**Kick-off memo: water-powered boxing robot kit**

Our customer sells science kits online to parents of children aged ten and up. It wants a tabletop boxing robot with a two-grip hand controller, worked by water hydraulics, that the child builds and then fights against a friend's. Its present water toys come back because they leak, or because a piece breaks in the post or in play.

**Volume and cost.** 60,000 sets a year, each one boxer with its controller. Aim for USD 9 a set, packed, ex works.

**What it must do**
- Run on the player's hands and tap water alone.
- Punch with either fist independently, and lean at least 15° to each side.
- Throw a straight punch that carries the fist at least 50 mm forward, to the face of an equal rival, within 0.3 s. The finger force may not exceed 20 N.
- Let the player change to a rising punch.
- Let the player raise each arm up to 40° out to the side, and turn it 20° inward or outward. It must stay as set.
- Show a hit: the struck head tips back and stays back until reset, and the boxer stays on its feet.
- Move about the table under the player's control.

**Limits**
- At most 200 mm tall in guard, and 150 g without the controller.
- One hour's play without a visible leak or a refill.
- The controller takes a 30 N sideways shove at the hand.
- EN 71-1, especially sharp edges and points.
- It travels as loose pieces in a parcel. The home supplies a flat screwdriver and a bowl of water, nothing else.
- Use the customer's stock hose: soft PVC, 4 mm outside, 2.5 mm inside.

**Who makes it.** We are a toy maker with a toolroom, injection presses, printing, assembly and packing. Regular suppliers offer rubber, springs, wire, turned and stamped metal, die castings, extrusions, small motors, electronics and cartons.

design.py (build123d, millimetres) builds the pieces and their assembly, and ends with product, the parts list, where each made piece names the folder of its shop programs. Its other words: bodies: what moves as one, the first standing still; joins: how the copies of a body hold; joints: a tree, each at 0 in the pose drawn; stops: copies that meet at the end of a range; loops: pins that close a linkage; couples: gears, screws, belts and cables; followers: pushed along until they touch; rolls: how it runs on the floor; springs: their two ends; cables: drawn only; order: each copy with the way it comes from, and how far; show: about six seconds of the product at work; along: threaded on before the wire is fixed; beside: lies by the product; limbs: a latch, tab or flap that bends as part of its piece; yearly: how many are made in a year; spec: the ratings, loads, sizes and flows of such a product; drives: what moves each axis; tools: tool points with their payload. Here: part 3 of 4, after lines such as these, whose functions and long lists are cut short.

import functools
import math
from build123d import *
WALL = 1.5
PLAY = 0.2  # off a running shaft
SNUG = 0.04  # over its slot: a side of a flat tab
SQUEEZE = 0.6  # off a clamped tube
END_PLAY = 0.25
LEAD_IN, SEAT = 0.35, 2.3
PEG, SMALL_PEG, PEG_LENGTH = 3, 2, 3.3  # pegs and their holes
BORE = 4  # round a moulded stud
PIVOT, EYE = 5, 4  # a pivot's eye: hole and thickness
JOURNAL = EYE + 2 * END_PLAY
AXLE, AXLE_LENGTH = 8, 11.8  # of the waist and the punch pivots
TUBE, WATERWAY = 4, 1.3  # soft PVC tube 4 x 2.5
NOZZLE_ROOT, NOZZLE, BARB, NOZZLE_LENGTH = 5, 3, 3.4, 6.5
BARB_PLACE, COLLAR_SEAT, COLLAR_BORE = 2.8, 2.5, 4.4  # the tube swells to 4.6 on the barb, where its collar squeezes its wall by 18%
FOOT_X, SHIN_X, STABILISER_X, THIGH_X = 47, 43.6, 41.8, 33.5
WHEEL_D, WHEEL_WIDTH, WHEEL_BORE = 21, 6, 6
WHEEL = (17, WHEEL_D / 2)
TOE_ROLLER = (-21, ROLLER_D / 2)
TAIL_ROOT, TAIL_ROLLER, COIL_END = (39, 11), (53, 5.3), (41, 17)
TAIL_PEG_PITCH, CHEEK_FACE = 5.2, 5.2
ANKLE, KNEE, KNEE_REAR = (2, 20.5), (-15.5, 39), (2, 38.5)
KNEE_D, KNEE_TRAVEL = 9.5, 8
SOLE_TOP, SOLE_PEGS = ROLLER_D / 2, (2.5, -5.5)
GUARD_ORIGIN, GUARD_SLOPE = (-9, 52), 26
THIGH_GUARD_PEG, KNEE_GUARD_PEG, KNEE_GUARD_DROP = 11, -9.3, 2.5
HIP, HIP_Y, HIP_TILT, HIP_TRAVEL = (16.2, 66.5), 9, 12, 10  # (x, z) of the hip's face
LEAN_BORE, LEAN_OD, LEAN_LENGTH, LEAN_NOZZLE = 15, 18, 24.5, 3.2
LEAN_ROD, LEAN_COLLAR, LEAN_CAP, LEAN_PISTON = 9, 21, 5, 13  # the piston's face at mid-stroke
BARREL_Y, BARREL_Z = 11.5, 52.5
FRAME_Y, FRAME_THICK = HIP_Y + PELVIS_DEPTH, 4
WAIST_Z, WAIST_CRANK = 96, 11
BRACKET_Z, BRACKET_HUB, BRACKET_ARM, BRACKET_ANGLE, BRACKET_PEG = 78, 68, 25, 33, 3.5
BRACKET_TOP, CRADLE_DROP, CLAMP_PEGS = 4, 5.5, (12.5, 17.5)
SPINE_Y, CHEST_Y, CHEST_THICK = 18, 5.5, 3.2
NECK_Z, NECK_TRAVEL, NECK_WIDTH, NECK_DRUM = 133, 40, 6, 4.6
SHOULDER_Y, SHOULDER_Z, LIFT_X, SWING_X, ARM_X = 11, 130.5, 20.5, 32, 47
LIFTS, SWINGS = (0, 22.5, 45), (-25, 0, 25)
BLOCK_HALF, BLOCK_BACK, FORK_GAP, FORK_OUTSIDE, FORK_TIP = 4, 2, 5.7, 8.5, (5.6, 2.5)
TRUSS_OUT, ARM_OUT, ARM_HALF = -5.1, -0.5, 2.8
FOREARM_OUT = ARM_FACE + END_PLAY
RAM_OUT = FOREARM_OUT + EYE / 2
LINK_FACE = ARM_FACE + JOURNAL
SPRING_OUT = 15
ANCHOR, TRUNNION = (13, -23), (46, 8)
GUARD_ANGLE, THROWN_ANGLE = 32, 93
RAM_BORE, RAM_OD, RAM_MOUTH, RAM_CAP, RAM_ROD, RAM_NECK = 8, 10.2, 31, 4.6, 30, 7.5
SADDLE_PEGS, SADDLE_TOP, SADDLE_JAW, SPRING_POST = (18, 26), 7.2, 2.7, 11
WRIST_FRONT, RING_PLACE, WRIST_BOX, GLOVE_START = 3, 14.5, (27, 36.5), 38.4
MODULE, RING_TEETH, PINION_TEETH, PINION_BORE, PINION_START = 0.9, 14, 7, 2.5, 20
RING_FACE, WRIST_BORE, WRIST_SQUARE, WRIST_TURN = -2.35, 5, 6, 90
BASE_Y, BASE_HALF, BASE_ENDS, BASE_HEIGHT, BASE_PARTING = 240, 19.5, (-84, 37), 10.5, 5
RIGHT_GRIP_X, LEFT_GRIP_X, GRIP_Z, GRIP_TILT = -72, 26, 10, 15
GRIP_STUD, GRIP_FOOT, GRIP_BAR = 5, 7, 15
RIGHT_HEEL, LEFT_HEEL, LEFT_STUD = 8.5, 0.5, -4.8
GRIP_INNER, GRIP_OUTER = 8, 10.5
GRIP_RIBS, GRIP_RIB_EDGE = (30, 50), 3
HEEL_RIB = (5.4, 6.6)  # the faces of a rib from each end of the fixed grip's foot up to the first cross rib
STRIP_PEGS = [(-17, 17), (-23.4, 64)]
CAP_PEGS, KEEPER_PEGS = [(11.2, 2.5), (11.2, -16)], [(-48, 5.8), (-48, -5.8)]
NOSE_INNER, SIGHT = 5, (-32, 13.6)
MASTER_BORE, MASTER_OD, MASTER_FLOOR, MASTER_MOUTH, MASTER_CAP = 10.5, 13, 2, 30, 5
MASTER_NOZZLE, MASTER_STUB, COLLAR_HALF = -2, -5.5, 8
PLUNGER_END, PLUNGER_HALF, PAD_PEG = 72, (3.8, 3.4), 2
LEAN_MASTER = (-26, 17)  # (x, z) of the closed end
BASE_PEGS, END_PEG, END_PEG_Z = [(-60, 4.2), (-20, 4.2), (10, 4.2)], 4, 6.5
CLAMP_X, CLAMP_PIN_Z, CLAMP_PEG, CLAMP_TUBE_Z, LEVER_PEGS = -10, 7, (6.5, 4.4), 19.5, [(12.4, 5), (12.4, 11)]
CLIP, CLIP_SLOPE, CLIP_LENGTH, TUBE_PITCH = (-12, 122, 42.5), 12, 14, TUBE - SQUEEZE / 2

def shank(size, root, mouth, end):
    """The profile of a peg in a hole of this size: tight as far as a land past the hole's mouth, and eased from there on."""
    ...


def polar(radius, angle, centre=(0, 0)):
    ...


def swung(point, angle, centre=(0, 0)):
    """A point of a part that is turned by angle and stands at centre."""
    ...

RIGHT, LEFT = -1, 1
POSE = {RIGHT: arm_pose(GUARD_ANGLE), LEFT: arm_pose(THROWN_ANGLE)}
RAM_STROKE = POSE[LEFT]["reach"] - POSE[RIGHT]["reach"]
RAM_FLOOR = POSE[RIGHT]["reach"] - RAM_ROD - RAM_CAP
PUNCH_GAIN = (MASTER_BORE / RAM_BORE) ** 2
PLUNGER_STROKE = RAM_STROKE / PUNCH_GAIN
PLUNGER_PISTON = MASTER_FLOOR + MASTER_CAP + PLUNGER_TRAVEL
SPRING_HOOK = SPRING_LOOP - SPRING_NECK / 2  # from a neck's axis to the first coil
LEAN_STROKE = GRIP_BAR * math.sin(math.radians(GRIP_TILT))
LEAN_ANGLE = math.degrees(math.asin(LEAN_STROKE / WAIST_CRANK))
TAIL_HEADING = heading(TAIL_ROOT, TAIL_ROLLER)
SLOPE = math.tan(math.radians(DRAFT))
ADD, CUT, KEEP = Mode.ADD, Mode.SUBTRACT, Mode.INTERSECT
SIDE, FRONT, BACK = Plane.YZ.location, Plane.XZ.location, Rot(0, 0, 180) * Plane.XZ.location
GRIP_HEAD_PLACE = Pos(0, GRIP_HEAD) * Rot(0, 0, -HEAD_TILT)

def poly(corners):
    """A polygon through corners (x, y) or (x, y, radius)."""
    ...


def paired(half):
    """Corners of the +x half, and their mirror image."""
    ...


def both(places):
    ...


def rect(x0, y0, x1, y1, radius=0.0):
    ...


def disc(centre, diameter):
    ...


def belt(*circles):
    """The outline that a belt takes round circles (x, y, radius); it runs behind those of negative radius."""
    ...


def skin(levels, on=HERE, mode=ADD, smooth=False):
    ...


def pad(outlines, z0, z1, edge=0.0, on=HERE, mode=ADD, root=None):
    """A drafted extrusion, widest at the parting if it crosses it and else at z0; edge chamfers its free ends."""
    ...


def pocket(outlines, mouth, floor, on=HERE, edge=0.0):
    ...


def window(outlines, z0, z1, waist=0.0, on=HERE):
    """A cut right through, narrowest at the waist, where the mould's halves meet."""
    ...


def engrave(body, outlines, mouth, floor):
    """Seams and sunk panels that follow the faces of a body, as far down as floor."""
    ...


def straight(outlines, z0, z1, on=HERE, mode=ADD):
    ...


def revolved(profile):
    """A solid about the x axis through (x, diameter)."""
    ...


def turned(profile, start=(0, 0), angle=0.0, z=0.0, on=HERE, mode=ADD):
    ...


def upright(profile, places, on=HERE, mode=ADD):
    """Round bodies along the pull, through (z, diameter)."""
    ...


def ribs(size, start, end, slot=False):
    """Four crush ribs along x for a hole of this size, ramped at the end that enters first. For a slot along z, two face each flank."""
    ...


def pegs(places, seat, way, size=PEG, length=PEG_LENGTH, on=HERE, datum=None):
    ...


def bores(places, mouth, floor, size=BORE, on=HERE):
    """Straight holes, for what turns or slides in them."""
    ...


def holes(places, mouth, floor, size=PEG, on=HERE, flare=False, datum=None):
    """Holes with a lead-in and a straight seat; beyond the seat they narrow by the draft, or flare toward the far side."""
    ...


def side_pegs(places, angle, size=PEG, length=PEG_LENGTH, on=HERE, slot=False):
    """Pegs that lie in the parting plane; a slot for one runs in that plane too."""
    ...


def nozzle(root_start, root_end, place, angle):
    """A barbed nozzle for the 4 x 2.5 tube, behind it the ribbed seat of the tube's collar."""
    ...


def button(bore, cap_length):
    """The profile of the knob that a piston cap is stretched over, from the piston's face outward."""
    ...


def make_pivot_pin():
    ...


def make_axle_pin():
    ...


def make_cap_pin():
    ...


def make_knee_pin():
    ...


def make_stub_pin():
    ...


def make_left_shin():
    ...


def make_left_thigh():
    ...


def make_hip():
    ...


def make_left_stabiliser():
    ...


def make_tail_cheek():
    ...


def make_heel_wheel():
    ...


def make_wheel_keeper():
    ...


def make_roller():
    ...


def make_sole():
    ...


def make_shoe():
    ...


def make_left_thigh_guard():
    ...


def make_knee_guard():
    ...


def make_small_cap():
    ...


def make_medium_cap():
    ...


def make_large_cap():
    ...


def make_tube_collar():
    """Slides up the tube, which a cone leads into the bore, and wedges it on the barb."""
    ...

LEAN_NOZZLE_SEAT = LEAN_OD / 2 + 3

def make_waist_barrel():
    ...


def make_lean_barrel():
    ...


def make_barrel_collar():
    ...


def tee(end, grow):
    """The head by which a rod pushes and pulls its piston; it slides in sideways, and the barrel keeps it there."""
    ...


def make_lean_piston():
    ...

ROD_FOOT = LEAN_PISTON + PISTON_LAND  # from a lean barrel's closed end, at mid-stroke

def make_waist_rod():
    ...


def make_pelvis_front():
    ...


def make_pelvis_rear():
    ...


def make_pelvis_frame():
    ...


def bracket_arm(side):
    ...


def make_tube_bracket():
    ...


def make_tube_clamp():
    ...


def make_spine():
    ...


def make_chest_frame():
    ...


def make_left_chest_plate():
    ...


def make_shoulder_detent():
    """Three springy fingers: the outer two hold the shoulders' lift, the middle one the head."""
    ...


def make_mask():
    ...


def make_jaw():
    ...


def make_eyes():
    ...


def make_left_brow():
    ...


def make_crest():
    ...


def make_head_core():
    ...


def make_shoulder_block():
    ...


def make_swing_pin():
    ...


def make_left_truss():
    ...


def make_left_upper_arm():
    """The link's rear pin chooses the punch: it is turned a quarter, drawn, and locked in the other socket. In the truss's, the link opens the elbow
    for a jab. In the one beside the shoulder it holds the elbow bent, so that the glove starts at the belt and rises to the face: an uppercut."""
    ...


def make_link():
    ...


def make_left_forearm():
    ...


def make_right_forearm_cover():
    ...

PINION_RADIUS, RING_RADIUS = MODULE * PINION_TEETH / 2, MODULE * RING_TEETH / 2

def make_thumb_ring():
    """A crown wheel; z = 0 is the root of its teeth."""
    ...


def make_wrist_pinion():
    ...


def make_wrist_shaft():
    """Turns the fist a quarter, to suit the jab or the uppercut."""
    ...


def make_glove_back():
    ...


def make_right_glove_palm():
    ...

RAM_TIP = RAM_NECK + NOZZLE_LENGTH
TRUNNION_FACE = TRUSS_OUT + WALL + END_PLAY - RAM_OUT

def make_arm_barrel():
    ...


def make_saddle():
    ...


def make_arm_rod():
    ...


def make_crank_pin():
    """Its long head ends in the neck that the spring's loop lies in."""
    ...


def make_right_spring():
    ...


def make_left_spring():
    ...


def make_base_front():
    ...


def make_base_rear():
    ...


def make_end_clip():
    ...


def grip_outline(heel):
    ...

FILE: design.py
def grip(tilting):
    """As the left grip lies: +z is its outer side, and the shell is open toward -z."""
    heel, stud = (RIGHT_HEEL, 0) if tilting else (LEFT_HEEL, LEFT_STUD)
    stud_end = GRIP_FOOT + PLAY + PEG_LENGTH
    studs = [(0, GRIP_STUD - PLAY), (stud_end, GRIP_STUD - PLAY)] if tilting else shank(GRIP_STUD, 0, GRIP_FOOT + PLAY, stud_end)
    head, inner = GRIP_HEAD_PLACE, -GRIP_INNER
    rim = poly(grip_outline(heel))
    flank = poly([(17.5, heel + 2, 2), (17, 31, 10), (12.5, 47, 10), (12.5, 70, 1), (-21, 68.5, 1), (-12, 40, 30), (-9, heel + 2, 2)])
    hump = poly([(15.6, -24, 1), (15.6, 8.4, 4), (-2.4, 8.4, 1), (-2.4, -14, 2), (6, -24, 2)])
    with BuildPart() as part:
        skin([(inner, rim, 0.15), (0, rim, 0), (5.5, rim, 0.15), (GRIP_OUTER, flank, 0)])
        pad(hump, inner, GRIP_OUTER + 1.2, 0, head)
        pad(rect(-27, -14, -19.2, -9.4, 0.6), inner + 0.3, 5, on=head)
        pad(rect(-20, 7, 2, 9.7), inner + 3, 4.5, on=head)
        pad([disc((x, 9.5), 2.8) for x in (-5.5, -9.5, -13.5)], inner + 3.5, 3, on=head)
        skin([(z, rect(-42, -10.4, -19, 10.4, 1.5), inset) for z, inset in ((inner, 0.12), (0, 0), (GRIP_OUTER - 2, 0.12), (GRIP_OUTER, 2))], head)
        skin([(z, rect(-54, -7.8, -38, 7.8, 1), inset) for z, inset in ((-NOSE_INNER, 0.08), (0, 0), (5.5, 0.08), (7.4, 1.8))], head)
        pad([rect(x, 7, x + 1.4, 9.4, 0.4) for x in (-52, -46.5)], -3.5, 3, on=head)  # ribs on the nose
        pad(rect(SIGHT[0] - 3, 10, SIGHT[0], SIGHT[1] + 2.4, 0.8), -2.6, 2.6, 0.4, head)
        side_pegs(SIGHT, 0, length=2.6, on=head)
        pad(rect(-GRIP_FOOT, stud - 3.3, GRIP_FOOT, heel + 1, 1), -4, 4, edge=0.6)
        turned([(-stud_end - 0.5, GRIP_STUD - 1), *((-x, d) for x, d in studs[:0:-1]), *studs[1:], (stud_end + 0.5, GRIP_STUD - 1)], (0, stud))
        if not tilting:
            add([ribs(GRIP_STUD, side * (GRIP_FOOT - 1), side * (stud_end - 0.1)).moved(Pos(0, stud)) for side in (1, -1)])
        pocket([rect(side * 0.8, stud - 2, side * 5.4, stud + 4.4, 0.6) for side in (1, -1)], -4, 2)
        with BuildPart(mode=CUT):
            skin([(inner, rim, WALL + 0.1), (4.8, rim, WALL + 0.35), (GRIP_OUTER - 1.9, flank, 0.8)])
            skin([(inner, hump, WALL + 0.1), (GRIP_OUTER - 1, hump, WALL + 0.4)], head)
            pad(rect(-40.4, -COLLAR_HALF - 0.4, -20.6, COLLAR_HALF + 0.4, 0.6), inner, COLLAR_HALF, on=head, root=inner)
            window([rect(-32, y - 0.5, 30, y + 0.5) for y in GRIP_RIBS], GRIP_RIB_EDGE, 12, waist=GRIP_RIB_EDGE)  # ribs
            window([rect(x - 7, y - 2.2, x + 2.2, y + 2.2, 1) for x, y in STRIP_PEGS], inner, 12, waist=inner)
            window([rect(x - 2.2, y - 2.2, x + 6, y + 2.2, 1) for x, y in CAP_PEGS], inner, 12, inner, head)
            window(rect(-MASTER_STUB, -3, 10, 3), -2, 12, -2, head)  # takes the barrel's thrust
            if tilting:
                window([rect(side * 3, heel, side * 4.8, GRIP_BAR + 3.5) for side in (1, -1)], -3, 12, waist=-3)
            else:
                levels = [(inner + 2, heel + 1), (GRIP_RIB_EDGE + 1, GRIP_RIBS[0]), (GRIP_OUTER, GRIP_RIBS[0])]
                for side in (1, -1):
                    skin([(z, rect(side * HEEL_RIB[0], heel, side * HEEL_RIB[1], top), -SLOPE * (z - inner)) for z, top in levels], mode=CUT)
        pocket(poly([(23, 42), (23, 62), (10.5, 62), (10.5, 38)]), inner, -1)  # room for the ball of the thumb
        pocket(rect(-55, -PLUNGER_HALF[0] - 0.4, -39, PLUNGER_HALF[0] + 0.4), inner, PLUNGER_HALF[1] + 0.3, head)
        pocket(rect(-22, -MASTER_OD / 2 - 0.25, 1, MASTER_OD / 2 + 0.25), inner, 0, head)
        turned([(-22, MASTER_OD + 0.2), (1, MASTER_OD + 0.2)], on=head, mode=CUT)
        pocket(rect(-9, -17.5, 4.4, -3.6), inner, 5.6, head)
        pocket(rect(4, -17.5, 7, -6), inner, 4, head)  # the way of the nozzle and its tube
        straight(rect(-MASTER_MOUTH - 1.8, -3.5, -MASTER_MOUTH - 0.2, 3.5), COLLAR_HALF, GRIP_OUTER + 1, head, CUT)
        # finger grooves and marks in the flank
        pocket([belt((-7, y, 0.55), (15.6, y + 9, 0.55)) for y in (11, 20, 29) if y > heel + 6 or not tilting], GRIP_OUTER, GRIP_OUTER - 0.5)
        pocket(belt((-5, 44, 0.8), (-6.2, 48, 0.8)), GRIP_OUTER, GRIP_OUTER - 0.5)
        window([poly([(x - 1, y - 0.9), (x + 0.5, y), (x - 1, y + 0.9)]) for x, y in ((-23, 22), (-27.3, 52))], inner, 6)
        if tilting:
            window(rect(-3.1, GRIP_BAR - 3.2, 3.1, GRIP_BAR + 8), -4, 12)
            pocket(rect(-2.9, 5.8, 2.9, GRIP_BAR - 3), inner, 7)  # the lean rod's way through the heel
            turned([(-3.6, BORE - PLAY), (3.6, BORE - PLAY)], (0, GRIP_BAR))
        holes(STRIP_PEGS, inner, 3, SMALL_PEG, datum=STRIP_PEGS[1])
        holes(CAP_PEGS, inner, 5, SMALL_PEG, head)
        holes(KEEPER_PEGS, -NOSE_INNER, 2, SMALL_PEG, head)
    return part.part


def make_left_grip():
    return grip(tilting=False)


def make_right_grip():
    return mirror(grip(tilting=True), Plane.XY)


@functools.cache
def make_left_grip_strip():
    with BuildPart() as part:
        pad(poly([(-20.4, 12, 2), (-26.4, 42, 30), (-28.6, 70.5, 2), (-11, 70.5, 2), (-10.5, 42, 30), (-8, 12, 2)]), 0, -3, edge=1.2)
        pegs(STRIP_PEGS, 0, 1, SMALL_PEG, 4.5, datum=STRIP_PEGS[1])
    return part.part


@functools.cache
def make_left_grip_cap():
    outline = poly([(15.4, -21, 3), (15.4, 8, 4), (2, 8, 2), (2, -8, 3), (6, -21, 2)])
    with BuildPart() as part:
        pad(outline, 0, -5.5, edge=2)
        with BuildPart(mode=CUT):
            skin([(0, outline, WALL), (-2.8, outline, WALL + 0.1), (-4, outline, WALL + 1.2)])
            window([rect(x - 1.8, y - 1.8, x + 5, y + 1.8, 0.8) for x, y in CAP_PEGS], -5, 0)
        pad(rect(2.2, -2.5, 3.4, 2.5), 0, GRIP_INNER - 3.5)  # holds the barrel's end down
        pegs(CAP_PEGS, 0, 1, SMALL_PEG)
    return part.part


def make_nose_keeper():
    with BuildPart() as part:
        pad(rect(-3.4, -7.6, 3.4, 7.6, 1.2), 0, -2.2, edge=0.6)
        pad(rect(-2.6, -3.4, 2.6, 3.4, 0.6), 0, NOSE_INNER - PLUNGER_HALF[1] - 0.3)
        pocket(belt((0, -1.6, 1), (0, 1.6, 1)), -2.2, -0.6)
        pegs([(0, y) for _, y in KEEPER_PEGS], 0, 1, SMALL_PEG)
    return part.part


def make_sight_tab():
    outline = poly(paired([(6.6, -3.1, 1.5), (9, 1.5, 2), (5.4, 15.6, 2)]))
    with BuildPart() as part:
        pad(outline, 0, 2.6, edge=0.4)
        pocket(poly(paired([(6.8, 3.4, 1), (4.1, 14, 1)])), 2.6, 1.6)
        holes((0, 0), 2.6, -1)
    return part.part


def master_bore(end):
    return revolved([(MASTER_STUB + WALL, 3.6), (MASTER_FLOOR, 3.8), (MASTER_FLOOR, MASTER_BORE), (MASTER_MOUTH - 0.8, MASTER_BORE), (MASTER_MOUTH, MASTER_BORE + 0.7), (end, MASTER_BORE + 0.7)])


def master_waterway(end):
    return revolved([(1, WATERWAY), (end, WATERWAY)]).moved(Pos(MASTER_NOZZLE, 0) * Rot(0, 0, 90))


MASTER_NOZZLE_SEAT = 10


def make_master_barrel():
    with BuildPart() as part:
        turned([(MASTER_STUB, 7), (MASTER_FLOOR - WALL, 7), (MASTER_FLOOR - WALL, MASTER_OD), (MASTER_MOUTH - 3.6, MASTER_OD),
                *shank(MASTER_OD, MASTER_MOUTH - 3.4, MASTER_MOUTH - 3.3, MASTER_MOUTH - LEAD_IN), (MASTER_MOUTH, MASTER_OD - LEAD_IN)])
        add(ribs(MASTER_OD, MASTER_MOUTH - 3.3, MASTER_MOUTH - 0.4))
        nozzle(1, MASTER_NOZZLE_SEAT, (MASTER_NOZZLE, 0), 90)
        add([master_bore(MASTER_MOUTH + 1), master_waterway(MASTER_NOZZLE_SEAT + NOZZLE_LENGTH + 1)], mode=CUT)
    return part.part


def make_master_collar():
    """z runs forward from the barrel's mouth, x toward the grip's outer wall."""
    high, wide = (half + END_PLAY for half in PLUNGER_HALF)
    with BuildPart() as part:
        pad(rect(-COLLAR_HALF, -COLLAR_HALF, COLLAR_HALF, COLLAR_HALF, 2.5), -3.3, 4, edge=0.5, root=1)
        straight(rect(COLLAR_HALF - 1, -3.5 - SNUG, GRIP_OUTER - 0.1, 3.5 + SNUG), 0.2 - SNUG, 1.8 + SNUG)
        holes((0, 0), -3.3, 0, MASTER_OD)
        window(rect(-wide, -high, wide, high, 0.3), 0, 5, waist=1)
    return part.part


def plunger_core(start):
    return revolved([(start, 3), (PLUNGER_PISTON - MASTER_CAP, 3), (PLUNGER_PISTON, 2.8)])


def make_plunger():
    """x runs forward along the barrel, as when it is let go."""
    high, wide = PLUNGER_HALF
    land = MASTER_BORE - 0.3
    with BuildPart() as part:
        pad(rect(MASTER_MOUTH - 1, -high, PLUNGER_END, high), -wide, wide)
        pad(rect(PLUNGER_PISTON + 1, -high, MASTER_MOUTH - 1, high), -0.9, 0.9)
        turned([*((PLUNGER_PISTON - x, d) for x, d in reversed(button(MASTER_BORE, MASTER_CAP))), (PLUNGER_PISTON, land), (PLUNGER_PISTON + 1.8, land), (PLUNGER_PISTON + 1.8, 4.4),
                (MASTER_MOUTH - 1.8, 4.4), (MASTER_MOUTH - 1.8, land), (MASTER_MOUTH, land)])
        cells = [rect(x, side * 0.6, x + 4.2, side * (high - 1.1)) for x in [MASTER_MOUTH + 1 + 5.3 * k for k in range(7)] for side in (1, -1)]
        for way in (1, -1):
            pocket(cells, way * wide, way * 0.7)
        side_pegs([(PLUNGER_END, y) for y in (PAD_PEG, -PAD_PEG)], 0, SMALL_PEG, 3)
        add(plunger_core(0), mode=CUT)
    return part.part


def make_finger_pad():
    outline = rect(-5.6, -10, 5.6, 10, 2.2)
    with BuildPart() as part:
        pad(outline, 0, 7, edge=1.4)
        add(Solid.make_cylinder(22, 20, Plane((-10, 0, 27.2), z_dir=(1, 0, 0))), mode=CUT)  # the hollow for the finger
        engrave(part.part, [rect(-3.4, side * 5.8, 3.4, side * 6.8, 0.3) for side in (1, -1)], 8, 5)
        pocket([rect(-2.2, side * 9, 2.2, side * 11) for side in (1, -1)], 7, 4.8)
        pocket([rect(-4.1, side * 4.8, 4.1, side * 8.5, 1) for side in (1, -1)], 0, 3.8)
        pocket([rect(side * 2.5, -3.4, side * 4.1, 3.4, 0.6) for side in (1, -1)], 0, 3.4)
        holes([(0, PAD_PEG), (0, -PAD_PEG)], 0, 3.4, SMALL_PEG)
    return part.part


def make_lean_rod():
    """x runs from the barrel's closed end toward the grip. The hook reaches well below the grip's bar, and can't lift off it once the base holds the barrel."""
    bar, rise = LEAN_MASTER[0] - RIGHT_GRIP_X, GRIP_Z + GRIP_BAR - LEAN_MASTER[1]
    neck = LEAN_LENGTH + 2.8 + LEAN_STROKE + 0.4
    with BuildPart() as part:
        turned([(ROD_FOOT, LEAN_ROD), (neck + 1, LEAN_ROD)])
        for way in (1, -1):
            pocket([rect(ROD_FOOT + WALL, side * 0.9, neck - 0.5, side * 6) for side in (1, -1)], way * 5, way * 1.8)
        pad(poly([(neck, -4.4), (neck + 3.5, -4.4, 2), (bar - 5.5, rise - 4, 3), (bar + 5.2, rise - 4, 0.8), (bar + 5.2, rise + 6, 3), (bar - 6, rise + 6, 6), (neck, 6.5, 2)]), -EYE / 2, EYE / 2)
        window(belt((bar, rise + 0.2, BORE / 2), (bar, rise - 6, BORE / 2)), -3, 3)
        pad(tee(5, SNUG), -EYE / 2, EYE / 2, on=Pos(LEAN_PISTON, 0))
    return part.part


def make_clamp_block():
    slot = 1.5 * TUBE_PITCH
    hexagon = poly([polar(5.4, 30 + 60 * k, (0, CLAMP_PIN_Z)) for k in range(6)])
    with BuildPart() as part:
        pad(poly(paired([(10, 0.6, 0.8), (10, CLAMP_TUBE_Z + 1.5, 0.6), (slot, CLAMP_TUBE_Z + 1.5), (slot, CLAMP_TUBE_Z - (TUBE - SQUEEZE) / 2, 1)])), 0, 8, edge=0.4)
        pad(rect(-15, 2, 15, 14, 1.5), 0, 3)
        pocket(hexagon, 8, 2.5)
        pocket([poly([(side * x, z, 0.4) for x, z in corners]) for side in (1, -1) for corners in ([(6.1, 2), (8.6, 2), (8.6, 10.6), (6.1, 10.6)], [(0.7, 13.6), (5.6, 11.9), (8.6, 11.9), (8.6, 16), (0.7, 16)])], 8, 2)
        bores((0, CLAMP_PIN_Z), 2.5, -1)
        pegs(CLAMP_PEG, 0, -1, length=3)
        pegs(both(LEVER_PEGS), 3, 1, SMALL_PEG)
    return part.part


def make_clamp_lever():
    """Squeezes an outer tube, and that the middle one. It has no hinge, and pulls off its pegs for refilling"""
    top = CLAMP_TUBE_Z + (TUBE - SQUEEZE) / 2
    with BuildPart() as part:
        pad(poly([(10.2, 0.8, 1), (14.6, 0.8, 2), (14.6, top + 4.9, 4), (2.6, top + 4.9, 1.5), (2.6, top, 0.8), (10.2, top, 0.3)]), -3.2, 3.2, edge=0.9)
        for way in (1, -1):  # either face goes on first
            bores(LEVER_PEGS, way * 3.2, 0, SMALL_PEG)
    return part.part


def make_clamp_pin():
    with BuildPart() as part:
        pad(poly([polar(3.8, 30 + 60 * k) for k in range(6)]), 0, 4.4, edge=0.6)
        upright([(0, BORE - PLAY), (-2.5, BORE - PLAY)], (0, 0))
        pegs((0, 0), -2.5, -1, length=3)
        pocket(rect(-0.7, -2, 0.7, 2), 4.4, 1.6)
    return part.part


def make_tube_clip():
    """An open clip; the three tubes are pressed in through its slit."""
    def ring(radius):
        return belt((-TUBE_PITCH, 0, radius), (TUBE_PITCH, 0, radius))
    with BuildPart() as part:
        pad(ring(TUBE_PITCH / 2 + 1.3), -CLIP_LENGTH / 2, CLIP_LENGTH / 2, edge=0.4)
        pad(rect(-2.5, -4.4, 2.5, -2.6, 0.6), -4, 4, edge=0.6)
        window([ring(TUBE_PITCH / 2), rect(-1.4, 0, 1.4, 5)], -CLIP_LENGTH, CLIP_LENGTH)
    return part.part


# ---- The other hand of each handed piece
def make_right_shin():
    return mirror(make_left_shin(), Plane.XY)


def make_right_thigh():
    return mirror(make_left_thigh(), Plane.XY)


def make_right_stabiliser():
    return mirror(make_left_stabiliser(), Plane.XY)


def make_right_thigh_guard():
    return mirror(make_left_thigh_guard(), Plane.YZ)


def make_right_chest_plate():
    return mirror(make_left_chest_plate(), Plane.YZ)


def make_right_brow():
    return mirror(make_left_brow(), Plane.YZ)


def make_right_truss():
    return mirror(make_left_truss(), Plane.XY)


def make_right_upper_arm():
    return mirror(make_left_upper_arm(), Plane.XY)


def make_right_forearm():
    return mirror(make_left_forearm(), Plane.XY)


def make_left_forearm_cover():
    return mirror(make_right_forearm_cover(), Plane.XZ)


def make_left_glove_palm():
    return mirror(make_right_glove_palm(), Plane.XZ)


def make_right_grip_strip():
    return mirror(make_left_grip_strip(), Plane.XY)


def make_right_grip_cap():
    return mirror(make_left_grip_cap(), Plane.XY)


# ---- Where the pieces stand
def aimed(point, way, up=(0, 1, 0)):
    """A piece that lies along x, pointing that way from point."""
    return Plane(point, x_dir=way, z_dir=up).location


def across(x, place=(0, 0), angle=0):
    """A side profile, standing at x."""
    return Pos(x, 0, 0) * SIDE * Pos(*place) * Rot(0, 0, angle)


def outward(side):
    """Turns a symmetric piece over for the right side, so that its +z still points outward."""
    return Rot(0 if side == LEFT else 180, 0, 0)


def arm_place(side, out, place=(0, 0), angle=0):
    return Pos(0, SHOULDER_Y, SHOULDER_Z) * across(side * (ARM_X + out), place, angle)


def side_pin(at, way, slot):
    """A pin that points along way * x, locked in a socket whose slot lies at that angle."""
    return aimed(at, (way, 0, 0), (0, *polar(1, slot)))


def arm_pins(side):
    """Where an arm's quarter-turn pins stand."""
    pose = POSE[side]
    return {name: side_pin(arm_place(side, out, place).position, side * way, slot) for name, out, place, way, slot in (
        ("axle", TRUSS_OUT + WALL + AXLE_LENGTH, (0, 0), -1, 90), ("anchor", LINK_FACE + JOURNAL, ANCHOR, -1, 90),
        ("elbow", LINK_FACE, pose["elbow"], -1, pose["upper"]), ("crank", LINK_FACE, pose["crank"], -1, pose["upper"]),
        ("tail", LINK_FACE + JOURNAL, pose["tail"], -1, pose["forearm"]), ("trunnion", RAM_OUT + TRUNNION_FACE - JOURNAL, TRUNNION, 1, pose["ram"]),
        ("ring", RING_FACE - JOURNAL, swung((RING_PLACE, WRIST_FRONT), pose["forearm"], pose["elbow"]), 1, pose["forearm"]))}


def knee_pin(side):
    return side_pin((side * (THIGH_X - JOURNAL / 2), *KNEE), side, 90)


def ram_place(side):
    return arm_place(side, RAM_OUT, TRUNNION, POSE[side]["ram"]) * outward(side)


def rod_place(side):
    return ram_place(side) * Pos(POSE[side]["reach"], 0, 0)


def forearm_place(side, out=0.0):
    return arm_place(side, out, POSE[side]["elbow"], POSE[side]["forearm"])


def cover_place(side):
    return forearm_place(side) * Rot(-90, 0, 0)


def wrist_place(side):
    return forearm_place(side) * Pos(0, WRIST_FRONT) * outward(side)


def shaft_place(side):
    return wrist_place(side) * Rot(90 if side == LEFT else 0, 0, 0)


def pinion_place(side):
    return shaft_place(side) * Pos(PINION_START + 3.2, 0, 0) * Plane.YZ.location


def ring_place(side):
    root = -PINION_RADIUS - 1.15 * MODULE
    return forearm_place(side, root) * Pos(RING_PLACE, WRIST_FRONT) * outward(side) * Rot(0, 0, (0.5 if side == LEFT else 0.75) * 360 / RING_TEETH)


def spring_place(side):
    return ram_place(side) * Pos(SPRING_POST + SPRING_HOOK, 0, SPRING_OUT - RAM_OUT) * Rot(0, 90, 0)


def guard_place(side):
    return Pos(side * THIGH_X, *GUARD_ORIGIN) * Rot(GUARD_SLOPE, 0, 0)


def facing(side):
    """A front profile, turned about z for the right side."""
    return Rot(0, 0, 0 if side == LEFT else 180) * FRONT


def leg_place(side):
    return Pos(side * HIP[0], HIP_Y, HIP[1]) * facing(side) * Rot(0, 0, HIP_TILT)


def grip_place(side):
    return Pos(0, BASE_Y, GRIP_Z) * across(LEFT_GRIP_X if side == LEFT else RIGHT_GRIP_X)


def head_place(side):
    return grip_place(side) * GRIP_HEAD_PLACE


def master_place(side):
    return head_place(side) * Rot(0, 0, 180)


def plunger_place(side):
    return master_place(side) * Pos(-PLUNGER_STROKE if side == LEFT else 0, 0, 0)


ALONG, AGAINST = Rot(0, 90, 0), Rot(0, -90, 0)  # a piece's z along, or against, the x of its place
WAIST_BARREL = aimed((0, BARREL_Y, BARREL_Z), (0, 0, 1), (-1, 0, 0))
LEAN_BARREL = aimed((LEAN_MASTER[0], BASE_Y, LEAN_MASTER[1]), (-1, 0, 0))
LEAN_BARRELS = (WAIST_BARREL, LEAN_BARREL)
CHEST = Pos(0, CHEST_Y, 0) * FRONT
CLAMP = Pos(CLAMP_X, BASE_Y - BASE_HALF, 0) * FRONT
SIDES = (RIGHT, LEFT)
PINS = {side: arm_pins(side) for side in SIDES}
WAIST_AXLE_PIN = aimed((0, SPINE_Y + 4 + AXLE_LENGTH, WAIST_Z), (0, -1, 0), (0, 0, 1))
WAIST_CRANK_PIN = aimed((-WAIST_CRANK, BARREL_Y - JOURNAL / 2, WAIST_Z), (0, 1, 0), (0, 0, 1))


def nozzle_collar(barrel, along, seat):
    return barrel * Pos(along, seat - COLLAR_SEAT) * Rot(-90, 0, 0)


if __name__ == "__main__":
    roller, stub_pin, pivot_pin, axle_pin, tube_collar = make_roller(), make_stub_pin(), make_pivot_pin(), make_axle_pin(), make_tube_collar()

    def pair(piece, place):
        return [place(side) * piece for side in SIDES]

    assembly = Compound(children=[
        Pos(0, HIP_Y, 0) * BACK * make_pelvis_rear(),  # Pelvis rear-1
        Pos(0, HIP_Y, 0) * FRONT * make_pelvis_front(),  # Pelvis front-1
        Pos(0, FRAME_Y, 0) * BACK * make_pelvis_frame(),  # Pelvis frame-1
        Pos(0, 0, BRACKET_Z) * make_tube_bracket(),  # Tube bracket-1
        *pair(make_tube_clamp(), lambda s: Pos(0, 0, BRACKET_Z) * bracket_arm(s) * FRONT),  # Tube clamp
        WAIST_BARREL * make_waist_barrel(),  # Waist barrel-1
        LEAN_BARREL * make_lean_barrel(),  # Lean barrel-1
        *[barrel * Pos(LEAN_LENGTH, 0) * ALONG * piece for piece in [make_barrel_collar()] for barrel in LEAN_BARRELS],  # Barrel collar
        *[barrel * Pos(LEAN_PISTON, 0) * Rot(turn, 0, 0) * piece for piece in [make_lean_piston()] for barrel, turn in zip(LEAN_BARRELS, (90, 0))],  # Lean piston
        *[barrel * Pos(LEAN_PISTON, 0) * AGAINST * piece for piece in [make_large_cap()] for barrel in LEAN_BARRELS],  # Large cap
        Pos(0, BARREL_Y, 0) * FRONT * make_waist_rod(),  # Waist rod-1
        LEAN_BARREL * make_lean_rod(),  # Lean rod-1
        *pair(make_hip(), leg_place),  # Hip
        across(-THIGH_X) * make_right_thigh(),  # Right thigh-1
        across(THIGH_X) * make_left_thigh(),  # Left thigh-1
        guard_place(RIGHT) * make_right_thigh_guard(),  # Right thigh guard-1
        guard_place(LEFT) * make_left_thigh_guard(),  # Left thigh guard-1
        *pair(make_knee_guard(), lambda s: guard_place(s) * Pos(0, 0, -KNEE_GUARD_DROP)),  # Knee guard
        across(-SHIN_X) * make_right_shin(),  # Right shin-1
        across(SHIN_X) * make_left_shin(),  # Left shin-1
        across(-STABILISER_X) * make_right_stabiliser(),  # Right stabiliser-1
        across(STABILISER_X) * make_left_stabiliser(),  # Left stabiliser-1
        *pair(make_tail_cheek(), lambda s: across(s * (STABILISER_X + CHEEK_FACE), TAIL_ROOT, TAIL_HEADING) * outward(s)),  # Tail cheek
        *pair(make_heel_wheel(), lambda s: across(s * FOOT_X, WHEEL) * outward(s)),  # Heel wheel
        *pair(make_wheel_keeper(), lambda s: across(s * (FOOT_X + WHEEL_WIDTH / 2 + END_PLAY), WHEEL, -22) * outward(s)),  # Wheel keeper
        *pair(roller, lambda s: across(s * FOOT_X, TOE_ROLLER)),  # Roller
        *pair(roller, lambda s: across(s * (SHIN_X + STABILISER_X + CHEEK_FACE) / 2, TAIL_ROLLER)),  # Roller
        *pair(make_sole(), lambda s: Pos(s * FOOT_X, 0, SOLE_TOP)),  # Sole
        *pair(make_shoe(), lambda s: Pos(s * FOOT_X, 0, SOLE_TOP)),  # Shoe
        *pair(make_knee_pin(), knee_pin),  # Knee pin
        Pos(0, SPINE_Y, 0) * FRONT * make_spine(),  # Spine-1
        CHEST * make_chest_frame(),  # Chest frame-1
        CHEST * Pos(0, 0, CHEST_THICK) * make_right_chest_plate(),  # Right chest plate-1
        CHEST * Pos(0, 0, CHEST_THICK) * make_left_chest_plate(),  # Left chest plate-1

        Pos(0, SHOULDER_Y, 0) * FRONT * make_shoulder_detent(),  # Shoulder detent-1
        Pos(0, CHEST_Y, 0) * BACK * make_head_core(),  # Head core-1
        CHEST * make_mask(),  # Mask-1
        CHEST * make_jaw(),  # Jaw-1
        CHEST * make_eyes(),  # Eyes-1
        CHEST * make_right_brow(),  # Right brow-1
        CHEST * make_left_brow(),  # Left brow-1
        across(0, (CHEST_Y, 0)) * make_crest(),  # Crest-1
        *pair(make_shoulder_block(), lambda s: Pos(s * LIFT_X, SHOULDER_Y, SHOULDER_Z) * facing(s)),  # Shoulder block
        *pair(make_swing_pin(), lambda s: aimed((s * SWING_X, SHOULDER_Y, SHOULDER_Z + FORK_OUTSIDE + 0.1), (0, 0, -1))),  # Swing pin
        arm_place(RIGHT, TRUSS_OUT) * make_right_truss(),  # Right truss-1
        arm_place(LEFT, TRUSS_OUT) * make_left_truss(),  # Left truss-1
        arm_place(RIGHT, ARM_OUT, angle=POSE[RIGHT]["upper"]) * make_right_upper_arm(),  # Right upper arm-1
        arm_place(LEFT, ARM_OUT, angle=POSE[LEFT]["upper"]) * make_left_upper_arm(),  # Left upper arm-1
        *pair(make_link(), lambda s: arm_place(s, LINK_FACE + JOURNAL / 2, ANCHOR, POSE[s]["link"]) * outward(s)),  # Link
        forearm_place(RIGHT, FOREARM_OUT) * make_right_forearm(),  # Right forearm-1
        forearm_place(LEFT, FOREARM_OUT) * make_left_forearm(),  # Left forearm-1
        cover_place(RIGHT) * make_right_forearm_cover(),  # Right forearm cover-1
        cover_place(LEFT) * make_left_forearm_cover(),  # Left forearm cover-1
        *pair(make_thumb_ring(), ring_place),  # Thumb ring
        *pair(make_wrist_pinion(), pinion_place),  # Wrist pinion
        *pair(make_wrist_shaft(), shaft_place),  # Wrist shaft
        *pair(make_glove_back(), lambda s: wrist_place(s) * Pos(GLOVE_START, 0)),  # Glove back
        wrist_place(RIGHT) * Pos(GLOVE_START, 0) * make_right_glove_palm(),  # Right glove palm-1
        wrist_place(LEFT) * Pos(GLOVE_START, 0) * make_left_glove_palm(),  # Left glove palm-1
        *pair(axle_pin, lambda s: PINS[s]["axle"]),  # Axle pin
        WAIST_AXLE_PIN * axle_pin,  # Axle pin-3
        *pair(pivot_pin, lambda s: PINS[s]["elbow"]),  # Pivot pin
        *pair(pivot_pin, lambda s: PINS[s]["anchor"]),  # Pivot pin
        WAIST_CRANK_PIN * pivot_pin,  # Pivot pin-5
        *pair(make_cap_pin(), lambda s: PINS[s]["tail"]),  # Cap pin
        *pair(stub_pin, lambda s: PINS[s]["trunnion"]),  # Stub pin
        *pair(stub_pin, lambda s: PINS[s]["ring"]),  # Stub pin
        *pair(make_arm_barrel(), ram_place),  # Arm barrel
        *pair(make_saddle(), ram_place),  # Saddle
        *pair(make_arm_rod(), rod_place),  # Arm rod
        *pair(make_small_cap(), lambda s: rod_place(s) * Pos(-RAM_ROD, 0) * AGAINST),  # Small cap
        *pair(make_crank_pin(), lambda s: PINS[s]["crank"]),  # Crank pin
        spring_place(RIGHT) * make_right_spring(),  # Right spring-1
        spring_place(LEFT) * make_left_spring(),  # Left spring-1
        Pos(0, BASE_Y - BASE_PARTING, 0) * FRONT * make_base_front(),  # Base front-1
        Pos(0, BASE_Y + BASE_PARTING, 0) * FRONT * make_base_rear(),  # Base rear-1
        *pair(make_end_clip(), lambda s: across(BASE_ENDS[s == LEFT], (BASE_Y, END_PEG_Z)) * outward(s)),  # End clip
        grip_place(RIGHT) * make_right_grip(),  # Right grip-1
        grip_place(LEFT) * make_left_grip(),  # Left grip-1
        grip_place(RIGHT) * Pos(0, 0, GRIP_INNER) * make_right_grip_strip(),  # Right grip strip-1
        grip_place(LEFT) * Pos(0, 0, -GRIP_INNER) * make_left_grip_strip(),  # Left grip strip-1
        head_place(RIGHT) * Pos(0, 0, GRIP_INNER) * make_right_grip_cap(),  # Right grip cap-1
        head_place(LEFT) * Pos(0, 0, -GRIP_INNER) * make_left_grip_cap(),  # Left grip cap-1
        *pair(make_nose_keeper(), lambda s: head_place(s) * Pos(KEEPER_PEGS[0][0], 0, -s * NOSE_INNER) * outward(s)),  # Nose keeper
        *pair(make_sight_tab(), lambda s: head_place(s) * Pos(SIGHT[0] + 2.6, SIGHT[1]) * AGAINST),  # Sight tab
        *pair(make_master_barrel(), master_place),  # Master barrel
        *pair(make_master_collar(), lambda s: master_place(s) * Pos(MASTER_MOUTH, 0) * outward(-s) * ALONG),  # Master collar
        *pair(make_plunger(), plunger_place),  # Plunger
        *pair(make_medium_cap(), lambda s: plunger_place(s) * Pos(PLUNGER_PISTON, 0) * AGAINST),  # Medium cap
        *pair(make_finger_pad(), lambda s: plunger_place(s) * Pos(PLUNGER_END, 0) * ALONG),  # Finger pad
        *pair(tube_collar, lambda s: ram_place(s) * Pos(COLLAR_SEAT - RAM_NECK, 0) * AGAINST * Rot(0, 0, 180 + 20 * s)),  # Tube collar
        *pair(tube_collar, lambda s: nozzle_collar(master_place(s), MASTER_NOZZLE, MASTER_NOZZLE_SEAT)),  # Tube collar
        *[nozzle_collar(barrel, LEAN_NOZZLE, LEAN_NOZZLE_SEAT) * Rot(0, 0, turn) * tube_collar for barrel, turn in zip(LEAN_BARRELS, (90, 0))],  # Tube collar
        CLAMP * make_clamp_block(),  # Clamp block-1
        *pair(make_clamp_lever(), lambda s: CLAMP * Pos(0, 0, 6.2) * Rot(0, 0 if s == LEFT else 180, 0)),  # Clamp lever
        CLAMP * Pos(0, CLAMP_PIN_Z, 2.5) * make_clamp_pin(),  # Clamp pin-1
        Pos(*CLIP) * Rot(-CLIP_SLOPE, 0, 0) * FRONT * make_tube_clip(),  # Tube clip-1
    ])

ORANGE, DARK, WHITE, BLUE = "#e8421e plastic", "#46484b plastic", "#f0f0f0 plastic", "#1e9be0 plastic"


def handed(*names):
    return [f"{hand} {name}" for name in names for hand in ("Right", "Left")]


def made(names, material, finish):
    return {name: {"folder": name.lower().replace(" ", "_"), "material": material, "finish": finish} for name in names}


PIECES = {
    **made(["Pelvis frame", "Tube clamp", "Roller", "Shoe", "Spine", "Crest", "Thumb ring", "Wrist pinion", "Glove back", "Axle pin", "Pivot pin", "Saddle", "Arm rod", "Crank pin",
            "Plunger", "Finger pad", "Clamp lever", *handed("thigh guard", "brow", "glove palm", "grip cap")], "ABS", ORANGE),
    **made(["Tube bracket", "Barrel collar", "Lean piston", "Waist rod", "Lean rod", "Hip", "Tail cheek", "Heel wheel", "Wheel keeper", "Cap pin", "Knee pin", "Stub pin", "Swing pin", "Shoulder block", "Chest frame", "Mask", "Link",
            "Master collar", *handed("thigh", "shin", "upper arm", "forearm", "grip strip")], "ABS", DARK),
    **made(["Pelvis rear", "Pelvis front", "Knee guard", "Sole", "Shoulder detent", "Head core", "Jaw", "Eyes", "Wrist shaft", "Base front", "Base rear", "Nose keeper", "Clamp block",
            *handed("stabiliser", "chest plate", "truss", "forearm cover", "grip")], "ABS", WHITE),
    **made(["Waist barrel", "Lean barrel", "Arm barrel", "Master barrel", "End clip", "Sight tab", "Clamp pin", "Tube clip", "Tube collar"], "PP", BLUE),
    **made(["Small cap"], "rubber EPDM", "black rubber"),
    **made(["Medium cap", "Large cap"], "rubber EPDM", "red rubber"),
    **made(handed("spring"), "spring steel", "nickel"),
}

HAND = {RIGHT: "right", LEFT: "left"}
X, Y, Z = (1, 0, 0), (0, 1, 0), (0, 0, 1)
FORWARD, DOWN = (0, -1, 0), (0, 0, -1)


def copy_of(side, name, pair=0):
    """That side's copy of a piece; pair counts on where a piece serves in several places."""
    own = f"{HAND[side].capitalize()} {name.lower()}"
    return f"{own}-1" if own in PIECES else f"{name}-{2 * pair + (2 if side == LEFT else 1)}"


def copies(side, *names):
    return [copy_of(side, *name) if isinstance(name, tuple) else copy_of(side, name) for name in names]


def point(place, x=0.0, y=0.0, z=0.0):
    return [round(value, 3) for value in (place * Pos(x, y, z)).position]


def way(place, x=0.0, y=0.0, z=0.0):
    return [round(value, 5) for value in (place * Pos(x, y, z)).position - place.position]


TOE, TAIL_WHEEL = ("Roller", 0), ("Roller", 1)
ELBOW_PIN, ANCHOR_PIN, TRUNNION_PIN, RING_PIN = ("Pivot pin", 0), ("Pivot pin", 1), ("Stub pin", 0), ("Stub pin", 1)
RAM_COLLAR, MASTER_TUBE_COLLAR = ("Tube collar", 0), ("Tube collar", 1)
GRIP_PIECES = ["Grip", "Grip strip", "Grip cap", "Nose keeper", "Sight tab", "Master barrel", "Master collar", MASTER_TUBE_COLLAR]
LIMBS = {
    "thigh": ["Thigh", "Hip", "Thigh guard", "Knee guard"],
    "shin": ["Shin", "Knee pin", "Stabiliser", "Tail cheek", "Wheel keeper", "Sole", "Shoe"],
    "heel wheel": ["Heel wheel"], "toe roller": [TOE], "tail roller": [TAIL_WHEEL],
    "shoulder": ["Shoulder block"],
    "truss": ["Truss", "Swing pin", "Axle pin", ANCHOR_PIN],
    "upper arm": ["Upper arm", ELBOW_PIN, "Crank pin"],
    "link": ["Link"],
    "forearm": ["Forearm", "Forearm cover", "Cap pin", RING_PIN],
    "thumb ring": ["Thumb ring"],
    "glove": ["Wrist shaft", "Wrist pinion", "Glove back", "Glove palm"],
    "barrel": ["Arm barrel", "Saddle", TRUNNION_PIN, RAM_COLLAR, "Spring"],
    "rod": ["Arm rod", "Small cap"],
    "plunger": ["Plunger", "Medium cap", "Finger pad"],
}
BODIES = {
    "frame": ["Pelvis rear-1", "Base rear-1", *copies(LEFT, *GRIP_PIECES)],
    "torso": ["Spine-1", "Chest frame-1", "Right chest plate-1", "Left chest plate-1", "Shoulder detent-1", "Axle pin-3", "Pivot pin-5"],
    "head": ["Head core-1", "Mask-1", "Jaw-1", "Eyes-1", "Right brow-1", "Left brow-1", "Crest-1"],
    "waist piston": ["Waist rod-1", "Lean piston-1", "Large cap-1"],
    "lean piston": ["Lean rod-1", "Lean piston-2", "Large cap-2"],
    "right grip": copies(RIGHT, *GRIP_PIECES),
    **{f"{HAND[side]} {limb}": copies(side, *names) for side in SIDES for limb, names in LIMBS.items()},
}

# The kit has no screws and no glue: pegs are pressed into their holes on crush ribs and a short land; the pivots' pins are pressed in likewise, then locked by a quarter turn.
PRESSED_EACH_SIDE = [
    ("Hip", "Thigh"), ("Thigh guard", "Thigh"), ("Knee guard", "Thigh"), ("Knee pin", "Shin"), ("Stabiliser", "Shin"), ("Tail cheek", "Stabiliser"), ("Wheel keeper", "Stabiliser"),
    ("Sole", "Shin"), ("Shoe", "Sole"), ("Swing pin", "Truss"), ("Axle pin", "Truss"), (ANCHOR_PIN, "Truss"), (ELBOW_PIN, "Upper arm"), ("Crank pin", "Upper arm"),
    ("Forearm cover", "Forearm"), ("Cap pin", "Forearm"), (RING_PIN, "Forearm"), ("Wrist pinion", "Wrist shaft"), ("Glove palm", "Glove back"),
    (TRUNNION_PIN, "Arm barrel"), (RAM_COLLAR, "Arm barrel"), ("Finger pad", "Plunger"),
    ("Grip strip", "Grip"), ("Grip cap", "Grip"), ("Nose keeper", "Grip"), ("Sight tab", "Grip"), ("Master collar", "Grip"), ("Master barrel", "Master collar"), (MASTER_TUBE_COLLAR, "Master barrel")]
PRESSED_ON = {
    "Pelvis rear-1": ["Pelvis front-1", "Pelvis frame-1"], "Pelvis frame-1": ["Tube bracket-1"], "Tube bracket-1": ["Tube clamp-1", "Tube clamp-2"],
    "Waist barrel-1": ["Barrel collar-1", "Tube collar-5"], "Lean barrel-1": ["Barrel collar-2", "Tube collar-6"], "Waist rod-1": ["Lean piston-1"], "Lean rod-1": ["Lean piston-2"],
    "Spine-1": ["Chest frame-1", "Shoulder detent-1", "Axle pin-3", "Pivot pin-5"], "Chest frame-1": ["Right chest plate-1", "Left chest plate-1"],
    "Mask-1": ["Head core-1", "Jaw-1", "Eyes-1", "Right brow-1", "Left brow-1", "Crest-1"],
    "Base front-1": ["Base rear-1", "End clip-1", "End clip-2", "Lean barrel-1", "Left grip-1", "Clamp block-1", "Clamp pin-1"],
    "Base rear-1": ["End clip-1", "End clip-2", "Lean barrel-1", "Left grip-1"], "Clamp block-1": ["Clamp lever-1", "Clamp lever-2"]}
SNAPPED_ON = [*(copies(side, *names) for side in SIDES for names in (("Saddle", "Arm barrel"), ("Small cap", "Arm rod"), ("Medium cap", "Plunger"))),
              ["Large cap-1", "Lean piston-1"], ["Large cap-2", "Lean piston-2"]]
JOINS = [*([*copies(side, *names), "press"] for side in SIDES for names in PRESSED_EACH_SIDE),
         *([piece, host, "press"] for host, pieces in PRESSED_ON.items() for piece in pieces),
         *([*names, "snap"] for names in SNAPPED_ON)]


def joint(name, on, moves, at, axis, travel=None, kind="hinge", **more):
    return {"name": name, "type": kind, "on": on, "moves": moves, "at": list(at), "axis": list(axis), **({"range": [round(end, 3) for end in travel]} if travel else {}), **more}


def from_guard(side, travel):
    return (0, travel) if side == RIGHT else (-travel, 0)


PUNCH = THROWN_ANGLE - GUARD_ANGLE


def side_joints(side):
    hand = HAND[side]

    def own(name, on, moves, *rest, **more):
        return joint(f"{hand} {name}", on if on in BODIES else f"{hand} {on}", f"{hand} {moves}", *rest, **more)
    return [
        own("hip", "frame", "thigh", (side * HIP[0], HIP_Y, HIP[1]), (polar(1, HIP_TILT)[0], 0, side * polar(1, HIP_TILT)[1]), (-HIP_TRAVEL, HIP_TRAVEL),
            holds_by=[f"{hand} hip detent", "Pelvis rear-1"], lifted=True),
        own("knee", "thigh", "shin", (side * THIGH_X, *KNEE), (-1, 0, 0), (0, KNEE_TRAVEL), holds_by=[f"{hand} knee detent", copy_of(side, "Shin")], lifted=True),
        own("heel wheel", "shin", "heel wheel", (side * FOOT_X, *WHEEL), X),
        own("toe roller", "shin", "toe roller", (side * FOOT_X, *TOE_ROLLER), X),
        own("tail roller", "shin", "tail roller", (side * (SHIN_X + STABILISER_X + CHEEK_FACE) / 2, *TAIL_ROLLER), X),
        own("lift", "torso", "shoulder", (side * LIFT_X, SHOULDER_Y, SHOULDER_Z), (0, -side, 0), (LIFTS[0], LIFTS[-1]), holds_by=[f"{hand} lift detent", copy_of(side, "Shoulder block")]),
        own("swing", "shoulder", "truss", (side * SWING_X, SHOULDER_Y, SHOULDER_Z), (0, 0, -side), (SWINGS[0], SWINGS[-1]), holds_by=[f"{hand} swing detent", copy_of(side, "Truss")]),
        own("punch", "truss", "upper arm", point(arm_place(side, ARM_OUT)), (-1, 0, 0), from_guard(side, PUNCH)),
        own("elbow", "upper arm", "forearm", point(forearm_place(side, FOREARM_OUT)), X),
        own("link", "truss", "link", point(arm_place(side, LINK_FACE, ANCHOR)), X),
        own("trunnion", "truss", "barrel", point(ram_place(side)), X),
        own("ram", "barrel", "rod", point(rod_place(side), -RAM_ROD), way(ram_place(side), 1), from_guard(side, RAM_STROKE), "slide"),
        own("wrist", "forearm", "glove", point(wrist_place(side), WRIST_BOX[1]), way(wrist_place(side), -side), (0, WRIST_TURN), holds_by=[f"{hand} wrist detent", copy_of(side, "Wrist pinion")]),
        own("thumb ring", "forearm", "thumb ring", point(ring_place(side)), X),
        own("plunger", "frame" if side == LEFT else "grip", "plunger", point(plunger_place(side), PLUNGER_PISTON), way(master_place(side), -1), from_guard(side, PLUNGER_STROKE), "slide"),
    ]


JOINTS = [
    joint("waist", "frame", "torso", (0, SPINE_Y, WAIST_Z), Y, (-LEAN_ANGLE, LEAN_ANGLE)),
    joint("waist ram", "frame", "waist piston", point(WAIST_BARREL, LEAN_PISTON), Z, (-LEAN_STROKE, LEAN_STROKE), "slide"),
    joint("neck", "torso", "head", (0, CHEST_Y, NECK_Z), (-1, 0, 0), (0, NECK_TRAVEL), holds_by=["neck detent", "Head core-1"]),
    joint("grip tilt", "frame", "right grip", (RIGHT_GRIP_X, BASE_Y, GRIP_Z), Y, (-GRIP_TILT, GRIP_TILT), holds_by="hand"),
    joint("lean master", "frame", "lean piston", point(LEAN_BARREL, LEAN_PISTON), X, (-LEAN_STROKE, LEAN_STROKE), "slide"),
    *(entry for side in SIDES for entry in side_joints(side)),
]
LOOPS = [
    {"between": ["waist piston", "torso"], "type": "slot", "at": [-WAIST_CRANK, BARREL_Y, WAIST_Z], "axis": Y, "along": X},
    {"between": ["lean piston", "right grip"], "type": "slot", "at": [RIGHT_GRIP_X, BASE_Y, GRIP_Z + GRIP_BAR], "axis": Y, "along": Z},
    *({"between": [f"{HAND[side]} {a}", f"{HAND[side]} {b}"], "at": point(arm_place(side, out, POSE[side][pin])), "axis": X}
      for side in SIDES for a, b, out, pin in (("link", "forearm", LINK_FACE, "tail"), ("rod", "upper arm", RAM_OUT, "crank")))]
COUPLES = [
    {"follows": "lean master", "drive": "waist ram", "ratio": 1, "cable": True},
    *({"follows": f"{HAND[side]} plunger", "drive": f"{HAND[side]} ram", "ratio": 1 / PUNCH_GAIN, "cable": True} for side in SIDES),
    *({"follows": f"{HAND[side]} thumb ring", "drive": f"{HAND[side]} wrist", "ratio": -PINION_TEETH / RING_TEETH, "between": copies(side, "Thumb ring", "Wrist pinion")} for side in SIDES)]


def stop(name, at, between):
    return {"joint": name, "at": round(at, 3), "between": between}


STOPS = [
    stop("neck", 0, ["Head core-1", "Chest frame-1"]), stop("neck", NECK_TRAVEL, ["Head core-1", "Spine-1"]),
    *(stop("waist", way * LEAN_ANGLE, ["Spine-1", "Pelvis frame-1"]) for way in (1, -1)),
    *(stop("grip tilt", way * GRIP_TILT, ["Right grip-1", "Base front-1"]) for way in (1, -1)),
    *(stop(f"{HAND[side]} {name}", at, between) for side in SIDES for name, ends, between in (
        ("hip", (-HIP_TRAVEL,), [copy_of(side, "Hip"), "Pelvis front-1"]), ("hip", (HIP_TRAVEL,), [copy_of(side, "Hip"), "Pelvis rear-1"]),
        ("knee", (0, KNEE_TRAVEL), copies(side, "Shin", "Thigh")), ("lift", (LIFTS[0], LIFTS[-1]), [copy_of(side, "Shoulder block"), "Spine-1"]),
        ("swing", (SWINGS[0], SWINGS[-1]), copies(side, "Truss", "Shoulder block")), ("wrist", (0, WRIST_TURN), copies(side, "Wrist shaft", "Forearm")),
        ("ram", from_guard(side, RAM_STROKE)[:1], copies(side, "Small cap", "Arm barrel")), ("ram", from_guard(side, RAM_STROKE)[1:], copies(side, "Arm rod", "Saddle")))
      for at in ends)]


# Supply: the player's hands and tap water; there is nothing electric. Three sealed circuits, each one tube 4 x 2.5:
#   right plunger (bore 10.5, 12 mm, 1.04 ml) -> right arm cylinder (bore 8, 12.9 mm, 0.65 ml): 9 N on the pad start a punch, and 17 N (1.8 bar) end it.
#     The tube then holds 0.17 ml more; the other 0.22 ml raise the blow to 4 bar, where the plunger bottoms. The couples leave this swell out
#     Back in guard the spring still pulls 3.3 N, against 0.5 N of drag in both oiled seals (1 N at twice their friction of 0.15) and 0.8 N in guide, pivots and the arm's weight
#   left plunger -> left arm cylinder, likewise
#   right grip's tilt (bore 15, 3.9 mm each way) -> waist cylinder (bore 15), by pressure one way and suction the other: torso and seal ask 3 N, 0.17 bar.
#     It is filled with grip and waist on their stops at the same side, so that a centred grip holds the boxer upright
# The wheels run free: the three clamped tubes are stiff enough to push and steer the boxer, and hold it against a blow.
def tube(*stations):
    return {"d": TUBE, "finish": "#45b8ea plastic", "through": [[body, list(at), list(onward)] for body, at, onward in stations]}


def across_the_gap(lane):
    """From the controller's clamp to the far end of the clip."""
    clip = Pos(*CLIP) * Rot(-CLIP_SLOPE, 0, 0)
    return [("frame", point(CLAMP, lane * TUBE_PITCH, CLAMP_TUBE_Z, depth), FORWARD) for depth in (0, 9)] + \
           [("frame", point(clip, lane * TUBE_PITCH, end * CLIP_LENGTH / 2), way(clip, 0, -1)) for end in (1, -1)]


def punch_tube(side):
    grip_body = "right grip" if side == RIGHT else "frame"
    master, ram, cradle = master_place(side), ram_place(side), Pos(0, 0, BRACKET_Z - CRADLE_DROP) * bracket_arm(side)
    # the right tube bows out behind the lean barrel: it has 124 mm to the clamp, and the grip's full tilt outward asks 100
    to_clamp = {RIGHT: [("frame", (-50, 251, 43), (0.7, 0.7, -0.45)), ("frame", (-29, 263, 31), (1, 0, -0.5)), ("frame", (-14.5, 245, 21), (0.15, -1, -0.2))],
                LEFT: [("frame", (6, 240, 40), (-0.85, 0, -0.6)), ("frame", (-5.5, 233, 24), (-0.1, -0.8, -0.6))]}
    to_cradle = {RIGHT: ((-13, 99, 57), (0.1, -0.45, 0.9)), LEFT: ((6, 100, 56), (0.5, -0.45, 0.6))}
    return tube((grip_body, point(master, MASTER_NOZZLE, MASTER_NOZZLE_SEAT + NOZZLE_LENGTH), way(master, 0, 1)),
                (grip_body, point(grip_place(side), -1.5, 55, -side * 3), (-side * 0.5, -0.05, -1)),
                *to_clamp[side], *across_the_gap(side), ("frame", *to_cradle[side]),
                *(("frame", point(cradle, BRACKET_ARM, side * along), way(cradle, 0, -side)) for along in (3, -3)),
                # the loop to the shoulder swings wide, and stays slack in all nine settings at full lean
                ("frame", (side * 62, 61, 92), (side * 0.5, 0.4, 0.75)),
                (f"{HAND[side]} truss", (side * 52, 98, 125), (-side * 0.1, 0, 1)),
                (f"{HAND[side]} barrel", (side * 49, 88, 143), (side * 0.05, -0.85, 0.5)),
                (f"{HAND[side]} barrel", point(ram, -RAM_TIP), way(ram, 1)))


LEAN_TIP = LEAN_NOZZLE_SEAT + NOZZLE_LENGTH
LEAN_TUBE = tube(("frame", point(LEAN_BARREL, LEAN_NOZZLE, LEAN_TIP), Z), ("frame", (-20, 244, 47), (0.75, 0.55, 0.35)), ("frame", (-13, 260, 48), (0, 1, -0.15)), ("frame", (-15, 270, 37), (0, 0, -1)),
                 ("frame", (-10, 254, 25), (0.2, -1, -0.3)), *across_the_gap(0),
                 ("frame", (-3, 96, 48), (0.5, -0.7, 0.45)), ("frame", (4, 88, 78), Z), ("frame", (7, 70, 102), (0.2, -1, 0)), ("frame", (10, 54, 78), DOWN),
                 ("frame", point(WAIST_BARREL, LEAN_NOZZLE, LEAN_TIP), FORWARD))
TUBES = [punch_tube(RIGHT), punch_tube(LEFT), LEAN_TUBE]


def water(hose, master, slave):
    return {"d": WATERWAY - 0.3, "finish": hose["finish"], "through": [*master, *hose["through"], *slave]}


def punch_water(side, hose):
    master, grip_body = master_place(side), hose["through"][0][0]
    return water(hose, [[f"{HAND[side]} plunger", point(plunger_place(side), PLUNGER_PISTON - MASTER_CAP), way(master, -1)], [grip_body, point(master, MASTER_NOZZLE, 1.5), way(master, 0, 1)]],
                 [[f"{HAND[side]} rod", point(rod_place(side), -RAM_ROD - RAM_CAP), way(ram_place(side), 1)]])


WATER = [*(punch_water(side, hose) for side, hose in zip(SIDES, TUBES)),
         water(LEAN_TUBE, [["lean piston", point(LEAN_BARREL, LEAN_PISTON - LEAN_CAP), X], ["frame", point(LEAN_BARREL, LEAN_NOZZLE, LEAN_BORE / 2 - 1), Z]],
               [["frame", point(WAIST_BARREL, LEAN_NOZZLE, LEAN_BORE / 2 - 1), FORWARD], ["waist piston", point(WAIST_BARREL, LEAN_PISTON - LEAN_CAP), Z]])]
WATERWAYS = [  # pressure, a nozzle's mouth, and the room in front of its piston
    *((2.6, point(ram_place(side), 0.5 - RAM_TIP), point(ram_place(side), RAM_FLOOR - 0.7)) for side in SIDES),
    *((2.6, point(master_place(side), MASTER_NOZZLE, MASTER_NOZZLE_SEAT + NOZZLE_LENGTH - 0.5), point(master_place(side), MASTER_FLOOR - 1)) for side in SIDES),
    *((1, point(barrel, LEAN_NOZZLE, LEAN_TIP - 0.5), point(barrel, LEAN_NOZZLE)) for barrel in LEAN_BARRELS)]
CONTROLLER = ["Base front-1", "Base rear-1", "Clamp block-1", "Clamp pin-1", "Lean barrel-1", "Barrel collar-2", "Tube collar-6", *BODIES["lean piston"],
              *(name for side in SIDES for name in copies(side, *GRIP_PIECES, *LIMBS["plunger"], "End clip", "Clamp lever"))]
